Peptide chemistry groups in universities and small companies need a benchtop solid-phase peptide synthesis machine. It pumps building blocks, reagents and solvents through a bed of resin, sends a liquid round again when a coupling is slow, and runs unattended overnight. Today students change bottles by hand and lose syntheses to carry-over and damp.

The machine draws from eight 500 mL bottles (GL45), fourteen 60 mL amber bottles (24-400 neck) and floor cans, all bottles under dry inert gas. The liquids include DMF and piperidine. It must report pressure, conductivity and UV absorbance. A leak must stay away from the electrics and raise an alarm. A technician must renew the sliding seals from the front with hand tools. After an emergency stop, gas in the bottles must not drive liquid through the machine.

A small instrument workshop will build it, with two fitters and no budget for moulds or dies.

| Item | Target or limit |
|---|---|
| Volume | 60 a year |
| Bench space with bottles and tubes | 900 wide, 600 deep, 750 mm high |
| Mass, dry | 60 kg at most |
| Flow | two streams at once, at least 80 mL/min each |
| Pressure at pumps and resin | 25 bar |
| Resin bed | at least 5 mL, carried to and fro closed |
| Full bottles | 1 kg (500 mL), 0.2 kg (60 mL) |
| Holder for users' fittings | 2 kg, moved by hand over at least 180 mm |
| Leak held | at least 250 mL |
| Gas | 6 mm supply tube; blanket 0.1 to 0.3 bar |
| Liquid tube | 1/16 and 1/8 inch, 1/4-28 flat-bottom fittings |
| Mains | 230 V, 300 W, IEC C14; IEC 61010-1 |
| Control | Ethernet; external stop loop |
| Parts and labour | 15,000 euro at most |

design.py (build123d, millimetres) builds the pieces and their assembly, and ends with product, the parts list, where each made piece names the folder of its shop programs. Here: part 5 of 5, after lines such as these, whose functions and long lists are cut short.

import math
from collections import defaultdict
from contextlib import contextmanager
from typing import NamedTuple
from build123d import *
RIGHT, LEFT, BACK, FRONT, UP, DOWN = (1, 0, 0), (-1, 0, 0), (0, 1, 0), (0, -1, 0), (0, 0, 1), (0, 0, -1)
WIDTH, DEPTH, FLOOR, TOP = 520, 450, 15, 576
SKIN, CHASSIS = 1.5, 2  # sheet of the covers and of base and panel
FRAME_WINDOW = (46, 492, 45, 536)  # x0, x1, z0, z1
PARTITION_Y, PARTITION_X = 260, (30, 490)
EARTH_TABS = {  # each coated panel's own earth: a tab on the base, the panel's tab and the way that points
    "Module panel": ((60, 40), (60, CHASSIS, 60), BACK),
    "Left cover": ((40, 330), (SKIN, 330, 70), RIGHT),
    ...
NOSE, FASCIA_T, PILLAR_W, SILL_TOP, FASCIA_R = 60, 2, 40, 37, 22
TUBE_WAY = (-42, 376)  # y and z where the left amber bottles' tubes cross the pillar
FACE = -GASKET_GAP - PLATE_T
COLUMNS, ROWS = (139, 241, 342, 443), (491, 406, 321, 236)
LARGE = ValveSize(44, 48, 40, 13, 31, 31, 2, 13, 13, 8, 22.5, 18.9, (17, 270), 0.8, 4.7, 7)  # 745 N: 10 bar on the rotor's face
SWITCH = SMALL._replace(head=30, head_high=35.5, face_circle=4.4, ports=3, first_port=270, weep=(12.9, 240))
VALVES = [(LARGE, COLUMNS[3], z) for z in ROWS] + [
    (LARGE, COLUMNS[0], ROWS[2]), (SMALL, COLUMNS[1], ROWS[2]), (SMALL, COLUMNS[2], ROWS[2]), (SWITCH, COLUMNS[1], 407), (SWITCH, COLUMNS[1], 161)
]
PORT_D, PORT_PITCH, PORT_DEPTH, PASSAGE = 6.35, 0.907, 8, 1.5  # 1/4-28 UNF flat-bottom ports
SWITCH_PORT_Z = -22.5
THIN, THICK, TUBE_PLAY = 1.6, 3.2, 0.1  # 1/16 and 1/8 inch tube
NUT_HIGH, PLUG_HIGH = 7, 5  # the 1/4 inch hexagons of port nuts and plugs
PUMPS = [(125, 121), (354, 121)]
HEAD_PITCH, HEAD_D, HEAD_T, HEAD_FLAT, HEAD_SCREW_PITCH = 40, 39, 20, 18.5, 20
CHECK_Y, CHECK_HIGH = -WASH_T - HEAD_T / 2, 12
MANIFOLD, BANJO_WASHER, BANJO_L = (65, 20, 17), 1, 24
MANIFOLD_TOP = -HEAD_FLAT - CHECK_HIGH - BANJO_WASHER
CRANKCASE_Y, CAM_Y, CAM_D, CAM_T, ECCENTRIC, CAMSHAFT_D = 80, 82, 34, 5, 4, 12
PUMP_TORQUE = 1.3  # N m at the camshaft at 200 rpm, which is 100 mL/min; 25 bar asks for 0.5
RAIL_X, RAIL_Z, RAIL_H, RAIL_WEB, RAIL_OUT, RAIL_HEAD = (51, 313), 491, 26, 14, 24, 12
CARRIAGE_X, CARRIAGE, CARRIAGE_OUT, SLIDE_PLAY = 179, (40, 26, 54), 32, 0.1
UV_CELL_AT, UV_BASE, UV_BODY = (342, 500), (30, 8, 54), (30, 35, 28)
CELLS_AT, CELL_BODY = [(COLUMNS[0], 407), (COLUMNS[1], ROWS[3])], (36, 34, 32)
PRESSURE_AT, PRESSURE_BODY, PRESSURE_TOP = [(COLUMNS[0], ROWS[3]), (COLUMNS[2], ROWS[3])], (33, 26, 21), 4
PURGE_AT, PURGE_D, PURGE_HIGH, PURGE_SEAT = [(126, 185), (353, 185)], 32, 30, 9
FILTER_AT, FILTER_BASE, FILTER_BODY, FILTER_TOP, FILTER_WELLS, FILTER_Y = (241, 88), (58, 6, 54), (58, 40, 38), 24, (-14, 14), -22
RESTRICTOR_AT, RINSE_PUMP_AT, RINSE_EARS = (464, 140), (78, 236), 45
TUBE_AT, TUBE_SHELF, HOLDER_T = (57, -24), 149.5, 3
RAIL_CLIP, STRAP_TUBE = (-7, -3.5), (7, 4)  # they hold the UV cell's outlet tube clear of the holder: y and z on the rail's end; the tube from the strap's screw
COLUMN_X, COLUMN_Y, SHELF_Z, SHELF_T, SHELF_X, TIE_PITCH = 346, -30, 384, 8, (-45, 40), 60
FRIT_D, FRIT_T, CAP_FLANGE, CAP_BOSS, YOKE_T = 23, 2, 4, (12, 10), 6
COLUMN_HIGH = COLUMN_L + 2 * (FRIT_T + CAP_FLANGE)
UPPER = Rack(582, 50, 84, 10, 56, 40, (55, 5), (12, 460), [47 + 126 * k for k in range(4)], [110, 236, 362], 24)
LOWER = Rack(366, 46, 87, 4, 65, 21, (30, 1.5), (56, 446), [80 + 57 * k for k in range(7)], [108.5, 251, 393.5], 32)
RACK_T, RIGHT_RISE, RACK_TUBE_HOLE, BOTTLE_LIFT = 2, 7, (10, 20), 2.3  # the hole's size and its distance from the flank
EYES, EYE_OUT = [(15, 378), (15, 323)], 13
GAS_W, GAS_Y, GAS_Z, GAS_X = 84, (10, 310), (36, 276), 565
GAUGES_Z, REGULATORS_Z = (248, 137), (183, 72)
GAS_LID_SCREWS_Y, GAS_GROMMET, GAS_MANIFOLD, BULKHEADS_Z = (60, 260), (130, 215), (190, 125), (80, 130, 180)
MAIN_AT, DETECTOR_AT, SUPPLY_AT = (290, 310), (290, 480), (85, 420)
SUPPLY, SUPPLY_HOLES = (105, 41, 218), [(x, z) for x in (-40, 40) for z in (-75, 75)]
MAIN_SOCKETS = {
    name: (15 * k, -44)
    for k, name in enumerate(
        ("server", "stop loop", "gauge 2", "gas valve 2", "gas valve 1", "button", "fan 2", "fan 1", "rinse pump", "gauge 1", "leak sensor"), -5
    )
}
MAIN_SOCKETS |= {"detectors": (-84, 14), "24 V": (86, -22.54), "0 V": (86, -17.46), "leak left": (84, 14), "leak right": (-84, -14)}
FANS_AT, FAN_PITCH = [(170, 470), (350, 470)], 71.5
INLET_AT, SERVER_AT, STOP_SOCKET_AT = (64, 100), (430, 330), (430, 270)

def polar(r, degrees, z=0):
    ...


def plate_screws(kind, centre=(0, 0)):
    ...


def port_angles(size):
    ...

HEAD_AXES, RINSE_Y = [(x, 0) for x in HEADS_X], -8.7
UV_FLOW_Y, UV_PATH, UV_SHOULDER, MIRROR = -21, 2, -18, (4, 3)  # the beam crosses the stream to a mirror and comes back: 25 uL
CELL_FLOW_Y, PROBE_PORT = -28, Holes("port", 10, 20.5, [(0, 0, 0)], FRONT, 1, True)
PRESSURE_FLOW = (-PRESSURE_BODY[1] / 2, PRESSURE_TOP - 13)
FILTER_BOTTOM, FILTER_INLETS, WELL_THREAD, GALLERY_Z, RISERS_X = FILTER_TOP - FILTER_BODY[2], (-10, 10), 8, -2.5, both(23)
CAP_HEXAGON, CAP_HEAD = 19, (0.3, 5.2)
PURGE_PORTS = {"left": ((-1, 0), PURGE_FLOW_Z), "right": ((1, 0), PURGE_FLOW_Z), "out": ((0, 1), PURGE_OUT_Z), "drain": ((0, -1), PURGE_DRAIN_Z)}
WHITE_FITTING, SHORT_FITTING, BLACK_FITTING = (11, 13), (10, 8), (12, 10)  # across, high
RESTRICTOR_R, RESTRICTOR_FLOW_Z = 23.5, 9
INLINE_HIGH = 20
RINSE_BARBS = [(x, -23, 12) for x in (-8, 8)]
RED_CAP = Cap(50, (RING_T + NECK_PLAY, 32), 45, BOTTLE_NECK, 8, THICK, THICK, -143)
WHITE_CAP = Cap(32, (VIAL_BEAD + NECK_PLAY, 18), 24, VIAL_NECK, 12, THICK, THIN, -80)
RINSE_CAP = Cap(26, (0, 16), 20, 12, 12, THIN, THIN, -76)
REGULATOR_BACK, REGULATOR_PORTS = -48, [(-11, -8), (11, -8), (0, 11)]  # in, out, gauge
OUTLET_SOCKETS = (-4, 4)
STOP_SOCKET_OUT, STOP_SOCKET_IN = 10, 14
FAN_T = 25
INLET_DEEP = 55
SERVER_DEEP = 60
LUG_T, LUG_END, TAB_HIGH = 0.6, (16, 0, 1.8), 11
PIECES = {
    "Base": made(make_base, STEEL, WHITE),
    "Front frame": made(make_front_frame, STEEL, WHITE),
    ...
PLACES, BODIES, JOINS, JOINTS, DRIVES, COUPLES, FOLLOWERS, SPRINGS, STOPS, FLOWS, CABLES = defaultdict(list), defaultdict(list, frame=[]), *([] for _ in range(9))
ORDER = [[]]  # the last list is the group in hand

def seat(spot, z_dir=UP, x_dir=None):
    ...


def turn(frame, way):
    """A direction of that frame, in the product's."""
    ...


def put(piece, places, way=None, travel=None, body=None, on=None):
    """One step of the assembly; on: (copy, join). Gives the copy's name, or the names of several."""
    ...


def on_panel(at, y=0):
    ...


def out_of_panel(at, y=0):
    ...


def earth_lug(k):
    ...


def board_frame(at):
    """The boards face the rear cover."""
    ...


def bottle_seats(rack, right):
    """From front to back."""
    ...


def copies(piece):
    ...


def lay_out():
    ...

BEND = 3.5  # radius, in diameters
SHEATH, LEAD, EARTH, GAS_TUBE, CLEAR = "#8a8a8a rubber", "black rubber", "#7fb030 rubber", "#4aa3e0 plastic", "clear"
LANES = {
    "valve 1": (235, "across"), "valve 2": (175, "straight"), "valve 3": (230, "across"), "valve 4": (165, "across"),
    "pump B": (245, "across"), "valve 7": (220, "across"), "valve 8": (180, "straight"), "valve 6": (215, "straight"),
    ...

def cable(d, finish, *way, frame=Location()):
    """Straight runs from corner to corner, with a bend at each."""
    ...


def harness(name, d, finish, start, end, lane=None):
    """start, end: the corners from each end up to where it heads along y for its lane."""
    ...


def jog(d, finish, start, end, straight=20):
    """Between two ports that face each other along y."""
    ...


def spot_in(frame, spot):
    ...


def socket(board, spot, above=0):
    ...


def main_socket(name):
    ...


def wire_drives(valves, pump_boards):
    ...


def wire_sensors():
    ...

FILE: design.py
def wire_supply():
    terminal = lambda x, side: (x, PARTITION_Y + CHASSIS + 15, SUPPLY_AT[1] + side * (SUPPLY[2] / 2 + 12))
    inlet = lambda x, z: (INLET_AT[0] + x, DEPTH - INLET_DEEP, INLET_AT[1] + z)
    for finish, a in (("#7a4a20 rubber", inlet(-7, 15)), ("#2860c8 rubber", inlet(7, 0))):  # live and neutral, behind the inlet's fuses and switch
        b = terminal(a[0], -1)
        cable(3, finish, a, (a[0], b[1], a[2]), b)
    a, lug = inlet(0, -15), spot_in(earth_lug(0), LUG_END)
    cable(3, EARTH, a, (a[0], 365, a[2]), (40, 365, a[2]), (40, lug[1], 55), (40, lug[1], lug[2]), lug)
    lug = spot_in(earth_lug(1), LUG_END)
    b = terminal(lug[0], -1)
    cable(3, EARTH, lug, (lug[0], b[1], lug[2]), b)
    for at, spot, out in EARTH_TABS.values():
        tip = Vector(spot) + Vector(out) * TAB_HIGH
        cable(3, EARTH, (*at, FLOOR + CHASSIS + TAB_HIGH), (*at, tip.Z), tip)
    for name, finish, k in (("24 V", "#c82020 rubber", 0), ("0 V", LEAD, 1)):
        (u, v), a, x = MAIN_SOCKETS[name], terminal(SUPPLY_AT[0] + 14 + 14 * k, 1), 156 + 8 * k
        b, top = socket(board_frame(MAIN_AT), (u + 4.5, v), 4), a[2] + 22 - 6 * k  # b is the terminal's mouth
        cable(3.6, finish, a, (a[0], a[1], top), (x, b[1] + 8 - 8 * k, top), (x, b[1], b[2]), b)
    for name, (x, z), y in (("server", SERVER_AT, DEPTH - SKIN - SERVER_DEEP), ("stop loop", STOP_SOCKET_AT, DEPTH - STOP_SOCKET_IN)):
        harness(name, 3.6, SHEATH, [(x, y, z)], [main_socket(name)])
    for k, (x, z) in enumerate(FANS_AT, 1):
        y = DEPTH - SKIN - FAN_T / 2
        harness(f"fan {k}", 2.4, LEAD, [(x, y, z - 40), (x, y, z - 70)], [main_socket(f"fan {k}")])


def lay_gas_tubes():
    """Supply, solenoid valve, regulator with its relief valve, outlet to the bottle caps; a branch to each gauge."""
    manifold = lambda y, z: (WIDTH + SKIN + 12, GAS_MANIFOLD[0] + y, GAS_MANIFOLD[1] + z)
    bulkhead = lambda k: (GAS_X, GAS_Y[1] - 18, BULKHEADS_Z[k])
    jog(6, GAS_TUBE, bulkhead(1), manifold(22, -20))
    for z, gauge, valve, outlet in zip(REGULATORS_Z, GAUGES_Z, (4, -20), (2, 0)):
        inlet, out, branch = [(GAS_X + x, GAS_Y[0] - REGULATOR_BACK, z + up) for x, up in REGULATOR_PORTS]
        jog(6, GAS_TUBE, manifold(-22, valve), inlet)
        jog(6, GAS_TUBE, out, bulkhead(outlet), 40)
        cable(4, GAS_TUBE, branch, (GAS_X, 76, branch[2]), (GAS_X, 76, gauge), (GAS_X, GAS_Y[0] + 35, gauge))


def lay_cables(valves, pump_boards):
    wire_drives(valves, pump_boards)
    wire_sensors()
    wire_supply()
    lay_gas_tubes()


# ---------------------------------------------------------------- the flow path, in clear ETFE tube
# Pump A draws monomers by V5 (left amber bottles) and V2 (right ones); each of the two has a port for flush solvent. Pump B draws reagents
# by V1, and bulk solvents or the loop by V3. A selector is shut by parking it between two ports. Both pumps deliver together into the mixer,
# where a relief valve guards them. V9 takes the column line or waste, V6 and V7 the column or its bypass, V8 the loop or the restrictor,
# and V4 the waste stream. To flush the loop, pump B draws solvent through it from V7 and sends it out by V9. Spare ports are plugged.
INLINE_VALVES = {
    "V8 left": "Return relief valve",  # open to the return line wherever V8 stands: it keeps V3 and V4 under their 7 bar
    "V9 right": "Back-pressure valve",  # holds the bottles' gas and head, 0.7 bar at most, so that nothing runs through standing pumps
    "B right": "Reagent check valve",  # the loop can't be pushed back through V1 into a bottle
}
LINES = {
    THICK: [("V1", "B right"), ("V3", "B left"), ("V5", "A left"), ("V2", "A right"), ("V8 down", "restrictor in"), ("restrictor out", "V4")],
    THIN: [
        ("purge A out", "pressure A left"), ("purge B out", "pressure B right"), ("pressure A right", "mixer A"), ("pressure B left", "mixer B"),
        ("mixer out", "V9"), ("V9 down", "cell 2 left"), ("cell 2 right", "V6"), ("V6 1", "column in"), ("column out", "V7 1"), ("V6 2", "V7 6"),
        ("V7", "UV in"), ("cell 1 left", "V8"), ("V8 right", "V3 3"),
        ("rinse 1", "barb 1"), ("barb 2", "wash A left"), ("wash A right", "wash B left"),
    ],
}
FLOOR_LINES = {  # through the lower eye to the back, and on to solvent and waste cans: the tube and its place in the eye
    "V3 4": (THICK, -1.8, 1.8), "V3 5": (THICK, 1.8, 1.8), "V4 3": (THICK, -1.8, -1.8), "V4 4": (THICK, 1.8, -1.8), "V7 4": (THIN, -5, 0),
}
DRAINS = {"purge A drain": THIN, "relief out": THICK, "V9 right": THIN, "purge B drain": THIN, "V8 left": THICK}  # under the gas box to the waste can
SIDES, BUNDLE = {"left": -1, "right": 1}, THICK + TUBE_PLAY


class Port(NamedTuple):
    mouth: Vector
    out: Vector
    fitting: float = 0  # how far its own fitting stands out; other ports get a slim nut
    depth: float = PORT_DEPTH


def liquid_ports(valves):
    found = {}

    def port(name, frame, mouth, out, *sizes):
        found[name] = Port(Vector(spot_in(frame, mouth)), Vector(turn(frame, out)), *sizes)

    for k, (here, (size, _, _)) in enumerate(zip(valves, VALVES), 1):
        port(f"V{k}", here, (0, 0, -size.head_high), DOWN)
        for n, a in enumerate(port_angles(size)):
            if size is SWITCH:
                port(f"V{k} {('right', 'down', 'left')[n]}", here, polar(size.head / 2, a, SWITCH_PORT_Z), polar(1, a))
            else:
                port(f"V{k} {n + 1}", here, polar(size.port_circle, a, -size.head_high), DOWN)
    for k, letter in enumerate("AB"):
        pump, purge, sensor, filters = on_panel(PUMPS[k]), out_of_panel(PURGE_AT[k]), on_panel(PRESSURE_AT[k], FACE), on_panel(FILTER_AT)
        for name, ((x, y), z) in PURGE_PORTS.items():
            port(f"purge {letter} {name}", purge, (x * PURGE_D / 2, y * PURGE_D / 2, z), (x, y, 0))
        for name, side in SIDES.items():
            port(f"{letter} {name}", pump, (side * MANIFOLD[0] / 2, CHECK_Y, MANIFOLD_TOP - MANIFOLD[2] / 2), (side, 0, 0))
            port(f"head {letter} {name}", pump, (side * HEAD_PITCH / 2, CHECK_Y, HEAD_FLAT + CHECK_HIGH), UP)
            port(f"wash {letter} {name}", pump, (side * HEAD_PITCH, RINSE_Y, 0), (side, 0, 0))
            port(f"pressure {letter} {name}", sensor, (side * PRESSURE_BODY[0] / 2, *PRESSURE_FLOW), (side, 0, 0))
            port(
                f"cell {k + 1} {name}",
                on_panel(CELLS_AT[k], FACE),
                (side * CELL_BODY[0] / 2, CELL_FLOW_Y, CELL_BODY[2] / 2),
                (side, 0, 0),
                BLACK_FITTING[1],
            )
        port(f"mixer {letter}", filters, (FILTER_INLETS[k], FILTER_Y, FILTER_BOTTOM), DOWN, SHORT_FITTING[1])
        port(("mixer out", "relief out")[k], filters, (FILTER_WELLS[k], FILTER_Y, FILTER_TOP + CAP_HEAD[1]), UP)
        port(f"barb {k + 1}", out_of_panel(RINSE_PUMP_AT), RINSE_BARBS[k], FRONT, 1, 4)
        port(f"rinse {k + 1}", Pos(*TUBE_AT, TUBE_SHELF), RINSE_CAP.hole(2 * k, RINSE_CAP.z[1]), UP, 1, RINSE_CAP.z[1] - RINSE_CAP.dip * (1 - k))
    for name, side in (("in", -1), ("out", 1)):
        half = COLUMN_HIGH / 2
        port(f"column {name}", on_panel((COLUMN_X, SHELF_Z + half), COLUMN_Y), (0, 0, side * (half + CAP_BOSS[1])), (0, 0, side))
        port(f"UV {name}", on_panel(UV_CELL_AT), (0, UV_FLOW_Y, side * UV_BODY[2] / 2), (0, 0, side), WHITE_FITTING[1])
        port(f"restrictor {name}", out_of_panel(RESTRICTOR_AT), (0, side * RESTRICTOR_R, RESTRICTOR_FLOW_Z), (0, side, 0))
    return found


def tube_end(port, d, more=0):
    """Fits its nut. Gives the tube's corners from the port's floor up to where it can head along y."""
    if not port.fitting:
        put(f"Port nut {d}", seat(port.mouth, port.out), port.out, PORT_DEPTH + 1)
    corner = (port.fitting or NUT_HIGH) + BEND * d + 0.5 + more
    return [tuple(port.mouth + port.out * reach) for reach in [-port.depth] + [corner] * (port.out.Y == 0)]


def from_cap(place, cap, k):
    """A tube's corners from the bottle's floor, or for gas from the cap, to above the cap."""
    low, over = (cap.lip, (BEND + 1.5) * cap.gas) if k else (cap.dip, (BEND + 3.5) * cap.tube)
    return [spot_in(place, cap.hole(k, z)) for z in (low, cap.z[1] + over)]


def plumb_bottles(free):
    selector = lambda k: [free.pop(f"V{k} {n + 1}") for n in range(LARGE.ports)]
    v1 = sorted(selector(1), key=lambda port: (round(port.mouth.X), -port.mouth.Z))
    for right, (ports_here, amber) in enumerate(((v1[:4], selector(5)), (v1[6:] + v1[4:6], selector(2)))):
        side = 2 * right - 1
        for k, (place, port) in enumerate(zip(bottle_seats(UPPER, right), ports_here)):  # over the roof, in two layers
            rise, end = from_cap(place, RED_CAP, 0), tube_end(port, THICK)
            (x, _, _), y, z = end[0], rise[-1][1], TOP + 2 + 4 * (k % 2)
            harness(None, THICK, CLEAR, [*rise, (WIDTH * right - 36 * side, y, z), (x, y, z)], end, (-41 - 4 * (k % 2), "straight"))
        # Along the flank in a bundle two wide and four high, which fans out to the nearer and the further half of the selector
        way = Vector(WIDTH + EYE_OUT, 0, EYES[0][1]) if right else Vector(PILLAR_W + 8, 0, TUBE_WAY[1])
        amber.sort(key=lambda port: (port.mouth - way).length)
        halves = [sorted(half, key=lambda port: (way.Z - port.mouth.Z) / abs(way.X - port.mouth.X)) for half in (amber[:4], amber[4:])]
        places = bottle_seats(LOWER, right)
        for k in range(LARGE.ports):
            aside, up = BUNDLE * (k % 2 - 0.5), BUNDLE * (1.5 - k // 2)
            x, y, z = WIDTH * right + side * (EYE_OUT + aside), TUBE_WAY[0] - aside, TUBE_WAY[1] + RIGHT_RISE * right + up
            rise = from_cap(places[k], WHITE_CAP, 0) if k < len(places) else None
            start = [*rise, (x, *rise[-1][1:]), (x, rise[-1][1], z)] if rise else [(x, DEPTH, z)]  # the last brings the flush from a can
            through = [(x, LOWER.y[0], z), (x, EYES[0][0] + 8, way.Z + up), (x, y, way.Z + up)] if right else [(x, y, z), (way.X + up / 2, y, z)]
            floor, = tube_end(halves[k % 2][k // 2], THICK)
            through += [(COLUMNS[-1] + 35, y, floor[2])] * right  # level over the selector, clear of its centre port
            cable(THICK, CLEAR, *start, *through, (floor[0], y, floor[2]), floor)


def blanket_bottles():
    """Gas runs from each regulator's outlet behind the cabinet to the rearmost caps, and on from cap to cap."""
    for rack, cap, z, y in ((UPPER, RED_CAP, BULKHEADS_Z[2], DEPTH + 34), (LOWER, WHITE_CAP, BULKHEADS_Z[0], DEPTH + 26)):  # behind the flank trays
        for right in (0, 1):
            places, x = bottle_seats(rack, right), GAS_X + OUTLET_SOCKETS[1 - right]
            for front, back in zip(places, places[1:]):
                cable(cap.gas, CLEAR, *from_cap(front, cap, 1 + right), *from_cap(back, cap, 2 - right)[::-1])
            end, riser = from_cap(places[-1], cap, 1 + right), WIDTH + 6 if right else -6
            low = [(riser, y, z)] if right else [(x, y, FLOOR / 2), (riser, y, FLOOR / 2)]
            top = end[-1][2]
            cable(cap.gas, CLEAR, (x, GAS_Y[1] + 2, z), (x, y, z), *low, (riser, y, top), *end[::-1])


def plumb(valves):
    free = liquid_ports(valves)
    for name, piece in INLINE_VALVES.items():
        mouth, out = free[name][:2]
        put(piece, seat(mouth, out), out, PORT_DEPTH + 1)
        free[name] = Port(mouth + out * INLINE_HIGH, out)
    take = lambda name, d, more=0: tube_end(free.pop(name), d, more)
    plumb_bottles(free)
    blanket_bottles()
    for name in (f"{letter} {side}" for letter in "AB" for side in SIDES):
        cable(THIN, CLEAR, *take("head " + name, THIN), *take("purge " + name, THIN, 2.5)[::-1])
    for d, lines in LINES.items():
        for a, b in lines:
            harness(a, d, CLEAR, take(a, d), take(b, d))
    # The UV cell's outlet tube goes round the rail's end and under the carriage, behind the holder's face
    start, floor = take("UV out", THIN), take("cell 1 right", THIN)[0]
    (x, _, over), y, under = start[-1], RAIL_CLIP[0], RAIL_Z - CARRIAGE[2] / 2 - 9
    right, left = RAIL_X[1] + 6, plate_screws("large", CELLS_AT[0])[-1][0] + STRAP_TUBE[0]
    cable(
        THIN, CLEAR, *start, (x, y, over), (right, y, over), (right, y, under), (left, y, under), (left, y, floor[2]), (left, *floor[1:]), floor
    )
    start = take("wash B right", THIN)  # the rinse comes back under the pumps
    harness("rinse 2", THIN, CLEAR, [*start, (*start[-1][:2], FRAME_WINDOW[2] + 15)], take("rinse 2", THIN))
    for name, (d, aside, up) in FLOOR_LINES.items():
        harness(name, d, CLEAR, take(name, d), [(WIDTH + EYE_OUT + aside, DEPTH, EYES[1][1] + up)])
    for k, (name, d) in enumerate(DRAINS.items()):
        start, y, low, out = take(name, d), LANES[name][0], FRAME_WINDOW[2] + 1, WIDTH + 6 + 4 * k
        x, _, z = start[-1]
        aside = FILTER_AT[0] + FILTER_BODY[0] / 2 + 12 + 4 * k if name == "relief out" else x  # past the mixer
        cable(d, CLEAR, *start, (x, y, z), (aside, y, z), (aside, y, low), (out, y, low), (out, y, d / 2), (out, DEPTH, d / 2))
    for port in free.values():
        put("Port plug", seat(port.mouth, port.out), port.out, PORT_DEPTH + 1)


if __name__ == "__main__":
    lay_out()
    assembly = Compound(children=[
        *copies("Base"),  # Base
        *copies("Front frame"),  # Front frame
        *copies("Module panel"),  # Module panel
        *copies("Left cover"),  # Left cover
        *copies("Right cover"),  # Right cover
        *copies("Flank brace"),  # Flank brace
        *copies("Roof"),  # Roof
        *copies("Rear cover"),  # Rear cover
        *copies("Partition"),  # Partition
        *copies("Fascia"),  # Fascia
        *copies("Outer cheek"),  # Outer cheek
        *copies("Inner cheek"),  # Inner cheek
        *copies("Drip tray"),  # Drip tray
        *copies("Tray end"),  # Tray end
        *copies("Flank tray"),  # Flank tray
        *copies("Flank tray end"),  # Flank tray end
        *copies("Upper rack"),  # Upper rack
        *copies("Lower rack"),  # Lower rack
        *copies("Gas box"),  # Gas box
        *copies("Gas lid"),  # Gas lid
        *copies("Large valve plate"),  # Large valve plate
        *copies("Small valve plate"),  # Small valve plate
        *copies("Switch plate"),  # Switch plate
        *copies("Cell plate"),  # Cell plate
        *copies("Pressure plate"),  # Pressure plate
        *copies("Pump plate"),  # Pump plate
        *copies("Large gasket"),  # Large gasket
        *copies("Small gasket"),  # Small gasket
        *copies("Pump gasket"),  # Pump gasket
        *copies("Large housing"),  # Large housing
        *copies("Small housing"),  # Small housing
        *copies("Drive mount"),  # Drive mount
        *copies("Large collar"),  # Large collar
        *copies("Small collar"),  # Small collar
        *copies("Switch collar"),  # Switch collar
        *copies("Large stator"),  # Large stator
        *copies("Small stator"),  # Small stator
        *copies("Switch stator"),  # Switch stator
        *copies("Large rotor"),  # Large rotor
        *copies("Small rotor"),  # Small rotor
        *copies("Large shaft"),  # Large shaft
        *copies("Small shaft"),  # Small shaft
        *copies("Index wheel"),  # Index wheel
        *copies("Board carrier"),  # Board carrier
        *copies("Pump head"),  # Pump head
        *copies("Wash block"),  # Wash block
        *copies("Port seat"),  # Port seat
        *copies("Inlet manifold"),  # Inlet manifold
        *copies("Pump block"),  # Pump block
        *copies("Pump lid"),  # Pump lid
        *copies("Pump stand"),  # Pump stand
        *copies("Camshaft"),  # Camshaft
        *copies("Cam"),  # Cam
        *copies("Cam sleeve"),  # Cam sleeve
        *copies("Crosshead"),  # Crosshead
        *copies("Cover disc"),  # Cover disc
        *copies("Plunger spring"),  # Plunger spring
        *copies("Rail"),  # Rail
        *copies("Carriage"),  # Carriage
        *copies("UV cell"),  # UV cell
        *copies("Conductivity cell"),  # Conductivity cell
        *copies("Cell clamp"),  # Cell clamp
        *copies("Pressure block"),  # Pressure block
        *copies("Filter block"),  # Filter block
        *copies("Filter cap"),  # Filter cap
        *copies("Purge body"),  # Purge body
        *copies("Purge knob"),  # Purge knob
        *copies("Column shelf"),  # Column shelf
        *copies("Column tube"),  # Column tube
        *copies("Column cap"),  # Column cap
        *copies("Column yoke"),  # Column yoke
        *copies("Pump shield"),  # Pump shield
        *copies("Tube holder"),  # Tube holder
        *copies("Node board"),  # Node board
        *copies("Main board"),  # Main board
        *copies("Detector board"),  # Detector board
        *copies("Plate screw"),  # Plate screw
        *copies("Rinse pump screw"),  # Rinse pump screw
        *copies("Cover screw"),  # Cover screw
        *copies("Button screw M3x8"),  # Button screw M3x8
        *copies("Button screw M4x6"),  # Button screw M4x6
        *copies("Button screw M4x8"),  # Button screw M4x8
        *copies("Button screw M4x30"),  # Button screw M4x30
        *copies("Cap screw M3x8"),  # Cap screw M3x8
        *copies("Cap screw M3x12"),  # Cap screw M3x12
        *copies("Cap screw M3x20"),  # Cap screw M3x20
        *copies("Cap screw M3x45"),  # Cap screw M3x45
        *copies("Cap screw M4x10"),  # Cap screw M4x10
        *copies("Cap screw M4x12"),  # Cap screw M4x12
        *copies("Cap screw M4x25"),  # Cap screw M4x25
        *copies("Head screw"),  # Head screw
        *copies("Set screw"),  # Set screw
        *copies("Nut M3"),  # Nut M3
        *copies("Nut M4"),  # Nut M4
        *copies("Nut M6"),  # Nut M6
        *copies("Clinch nut M3"),  # Clinch nut M3
        *copies("Clinch nut M4"),  # Clinch nut M4
        *copies("Clinch nut M6"),  # Clinch nut M6
        *copies("O-ring 6"),  # O-ring 6
        *copies("O-ring 8"),  # O-ring 8

        *copies("O-ring 10"),  # O-ring 10
        *copies("O-ring 27"),  # O-ring 27
        *copies("O-ring 33"),  # O-ring 33
        *copies("Earth stud"),  # Earth stud
        *copies("Manifold stud"),  # Manifold stud
        *copies("Standoff"),  # Standoff
        *copies("Stator pin"),  # Stator pin
        *copies("Rotor pin"),  # Rotor pin
        *copies("Mount pin"),  # Mount pin
        *copies("Stop pin"),  # Stop pin
        *copies("Roller pin"),  # Roller pin
        *copies("Tie rod"),  # Tie rod
        *copies("Valve bearing inner ring"),  # Valve bearing inner ring
        *copies("Valve bearing outer ring"),  # Valve bearing outer ring
        *copies("Cam bearing inner ring"),  # Cam bearing inner ring
        *copies("Cam bearing outer ring"),  # Cam bearing outer ring
        *copies("Roller inner ring"),  # Roller inner ring
        *copies("Roller outer ring"),  # Roller outer ring
        *copies("Frame stud"),  # Frame stud
        *copies("Fascia stud"),  # Fascia stud
        *copies("Valve stud"),  # Valve stud
        *copies("Switch stud"),  # Switch stud
        *copies("Tray stud"),  # Tray stud
        *copies("Switch spacer"),  # Switch spacer
        *copies("Plate standoff"),  # Plate standoff
        *copies("Earth tab"),  # Earth tab
        *copies("Lock washer"),  # Lock washer
        *copies("Valve motor"),  # Valve motor
        *copies("Valve motor output"),  # Valve motor output
        *copies("Thrust washer"),  # Thrust washer
        *copies("Thrust race"),  # Thrust race
        *copies("Large disc springs"),  # Large disc springs
        *copies("Small disc springs"),  # Small disc springs
        *copies("Home sensor"),  # Home sensor
        *copies("Port plug"),  # Port plug
        *copies("Port nut 1.6"),  # Port nut 1.6
        *copies("Port nut 3.2"),  # Port nut 3.2
        *copies("Pump motor"),  # Pump motor
        *copies("Pump motor rotor"),  # Pump motor rotor
        *copies("Cam pulley"),  # Cam pulley
        *copies("Motor pulley"),  # Motor pulley
        *copies("Belt"),  # Belt
        *copies("Bush"),  # Bush
        *copies("Plunger"),  # Plunger
        *copies("Plunger seal"),  # Plunger seal
        *copies("Outlet check valve"),  # Outlet check valve
        *copies("Inlet check valve"),  # Inlet check valve
        *copies("Check valve washer"),  # Check valve washer
        *copies("Banjo bolt"),  # Banjo bolt
        *copies("Banjo washer"),  # Banjo washer
        *copies("Index sensor"),  # Index sensor
        *copies("Index sensor nut"),  # Index sensor nut
        *copies("Thumb screw"),  # Thumb screw
        *copies("Lock screw"),  # Lock screw
        *copies("UV head"),  # UV head
        *copies("UV mirror"),  # UV mirror
        *copies("White fitting"),  # White fitting
        *copies("Short fitting"),  # Short fitting
        *copies("Black fitting"),  # Black fitting
        *copies("Conductivity probe"),  # Conductivity probe
        *copies("Status lamp"),  # Status lamp
        *copies("Lamp washer"),  # Lamp washer
        *copies("Status lamp nut"),  # Status lamp nut
        *copies("Pressure transducer"),  # Pressure transducer
        *copies("Restrictor"),  # Restrictor
        *copies("Return relief valve"),  # Return relief valve
        *copies("Back-pressure valve"),  # Back-pressure valve
        *copies("Reagent check valve"),  # Reagent check valve
        *copies("Filter frit"),  # Filter frit
        *copies("Column frit"),  # Column frit
        *copies("Static mixer"),  # Static mixer
        *copies("Relief cartridge"),  # Relief cartridge
        *copies("Rinse pump"),  # Rinse pump
        *copies("Rinse rotor"),  # Rinse rotor
        *copies("Rinse tube"),  # Rinse tube
        *copies("Rinse tube cap"),  # Rinse tube cap
        *copies("Tube clip"),  # Tube clip
        *copies("Tube strap"),  # Tube strap
        *copies("Tube eye"),  # Tube eye
        *copies("Clear bottle"),  # Clear bottle
        *copies("Neck ring"),  # Neck ring
        *copies("Red cap"),  # Red cap
        *copies("Amber bottle"),  # Amber bottle
        *copies("White cap"),  # White cap
        *copies("Neck washer"),  # Neck washer
        *copies("Cap plug 3.2"),  # Cap plug 3.2
        *copies("Cap plug 1.6"),  # Cap plug 1.6
        *copies("Foot"),  # Foot
        *copies("Pillar spacer"),  # Pillar spacer
        *copies("Gauge frame"),  # Gauge frame
        *copies("Gauge"),  # Gauge
        *copies("Regulator"),  # Regulator
        *copies("Gas relief valve"),  # Gas relief valve
        *copies("Regulator nut"),  # Regulator nut
        *copies("Regulator knob"),  # Regulator knob
        *copies("Gas manifold"),  # Gas manifold
        *copies("Bulkhead"),  # Bulkhead
        *copies("Gas outlet 1.6"),  # Gas outlet 1.6
        *copies("Gas outlet 3.2"),  # Gas outlet 3.2
        *copies("Bulkhead nut"),  # Bulkhead nut
        *copies("Power button"),  # Power button
        *copies("Power button nut"),  # Power button nut
        *copies("Stop socket"),  # Stop socket
        *copies("Stop plug"),  # Stop plug
        *copies("Stop socket nut"),  # Stop socket nut
        *copies("Supply"),  # Supply
        *copies("Fan"),  # Fan
        *copies("Impeller"),  # Impeller
        *copies("Mains inlet"),  # Mains inlet
        *copies("Serial server"),  # Serial server
        *copies("Slot edging"),  # Slot edging
        *copies("Hatch edging"),  # Hatch edging
        *copies("Pillar grommet"),  # Pillar grommet
        *copies("Gas box grommet"),  # Gas box grommet
        *copies("Tray grommet"),  # Tray grommet
        *copies("Flank grommet"),  # Flank grommet
        *copies("Earth lug"),  # Earth lug
        *copies("Leak sensor"),  # Leak sensor
    ])
    product = {
        "name": "Solid-phase peptide synthesizer",
        "yearly": 60,
        "pieces": {name: words for name, (_, words) in PIECES.items()},
        "bodies": BODIES,
        "joins": JOINS,  # set screws and the screws of the pump drives also take threadlocker
        "joints": JOINTS,
        "stops": STOPS,
        "couples": COUPLES,
        "followers": FOLLOWERS,
        "springs": SPRINGS,
        "drives": DRIVES,
        "tools": [{"on": "Carriage-1", "at": [CARRIAGE_X, -CARRIAGE_OUT, RAIL_Z], "payload_kg": 2}],
        # Rails: 100 to 240 V, 6 A fuse and two-pole switch in the inlet -> supply. Earth -> a stud of its own in the base;
        #   a second stud -> supply and partition; a lead from the base to each cover and to the module panel.
        #   24 V, 18 A from the supply -> 10 A fuse on the main board -> 1.5 A fuse: fans, gas valves, gauges, server, detector board.
        #   24 V motor rail, 8 A, through two 16 A relays in series, the second with a precharge relay and resistor; then a 2 A fuse for each node
        #   and 0.5 A for the rinse pump. The stop loop (M12 socket) feeds all three coils; the controller tries each relay alone at every start.
        #   5 V, 0.5 A from a converter on each board: controller, transceiver and sensors.
        # Valve motors (1.2 A) and pump motors (1.4 A): the stepper driver on each one's node board, by a four-core lead.
        # Home and index sensors: the same node board, three cores. Node boards: main board, four cores (motor rail, 0 V, RS-485).
        # Rinse pump, gas valves, fans, button lamp: low-side drivers of the main board, two cores each.
        # Button, leak sensors, gauges: inputs of the main board. Server: its second RS-485 port.
        # Pressure transducers, conductivity probes, lamps, UV head: detector board, which is on the bus ahead of the relay.
        # No axis has a brake. The tubes for liquid and gas are listed with the cables
        "cables": CABLES,
        "order": ORDER[0],
        "show": [
            {"move": {"holder": -100}, "seconds": 0.8},
            {"move": {"valve 1": 22.5, "valve 2": 22.5, "valve 3": 135, "valve 4": 90, "valve 5": 22.5, "valve 9": -90}, "seconds": 0.8},
            {"move": {"pump B": 720, "rinse pump": 360, "fan 1": 1080, "fan 2": 1080}, "seconds": 1, "steady": True},  # primes to waste
            {"move": {"valve 1": 180, "valve 3": 112.5, "valve 5": 180, "valve 9": 0, "holder": 100}, "seconds": 1},
            {"move": {"pump A": 720, "pump B": 1440, "rinse pump": 720, "fan 1": 2160, "fan 2": 2160}, "seconds": 1.2, "steady": True},  # doses the column
            {"move": {"valve 1": 202.5, "valve 3": 90, "valve 5": 202.5, "valve 8": -90}, "seconds": 0.6},
            {"move": {"pump B": 2160, "rinse pump": 1080}, "seconds": 0.8, "steady": True},  # sends it round the loop
            {"move": {"valve 2": 180, "valve 3": 112.5, "valve 6": 60, "valve 7": -60, "valve 8": 0}, "seconds": 0.9},  # onto the bypass
        ],
        "carries": [
            {"on": [f"{rack} rack-{k}"], "newtons": newtons} for rack, newtons in (("Upper", 40), ("Lower", 20)) for k in (1, 2)
        ] + [{"on": ["Carriage-1"], "newtons": 20}],
        "spec": {
            "grams": 54000,
            "volts": 230,
            "watts": 300,
            "work": [
                {
                    "drive": f"pump {letter}",
                    "by": "motor",
                    "out": f"plunger {letter}1",
                    "travel": 2 * ECCENTRIC,
                    "newtons": 80,
                    "rated": 1000 * PUMP_TORQUE,
                }
                for letter in "AB"
            ],
            "loads": [{"in": wet, "bar": 25} for wet in ("Pump head-1", "Column tube-1")],
            "flows": FLOWS,
        },
    }
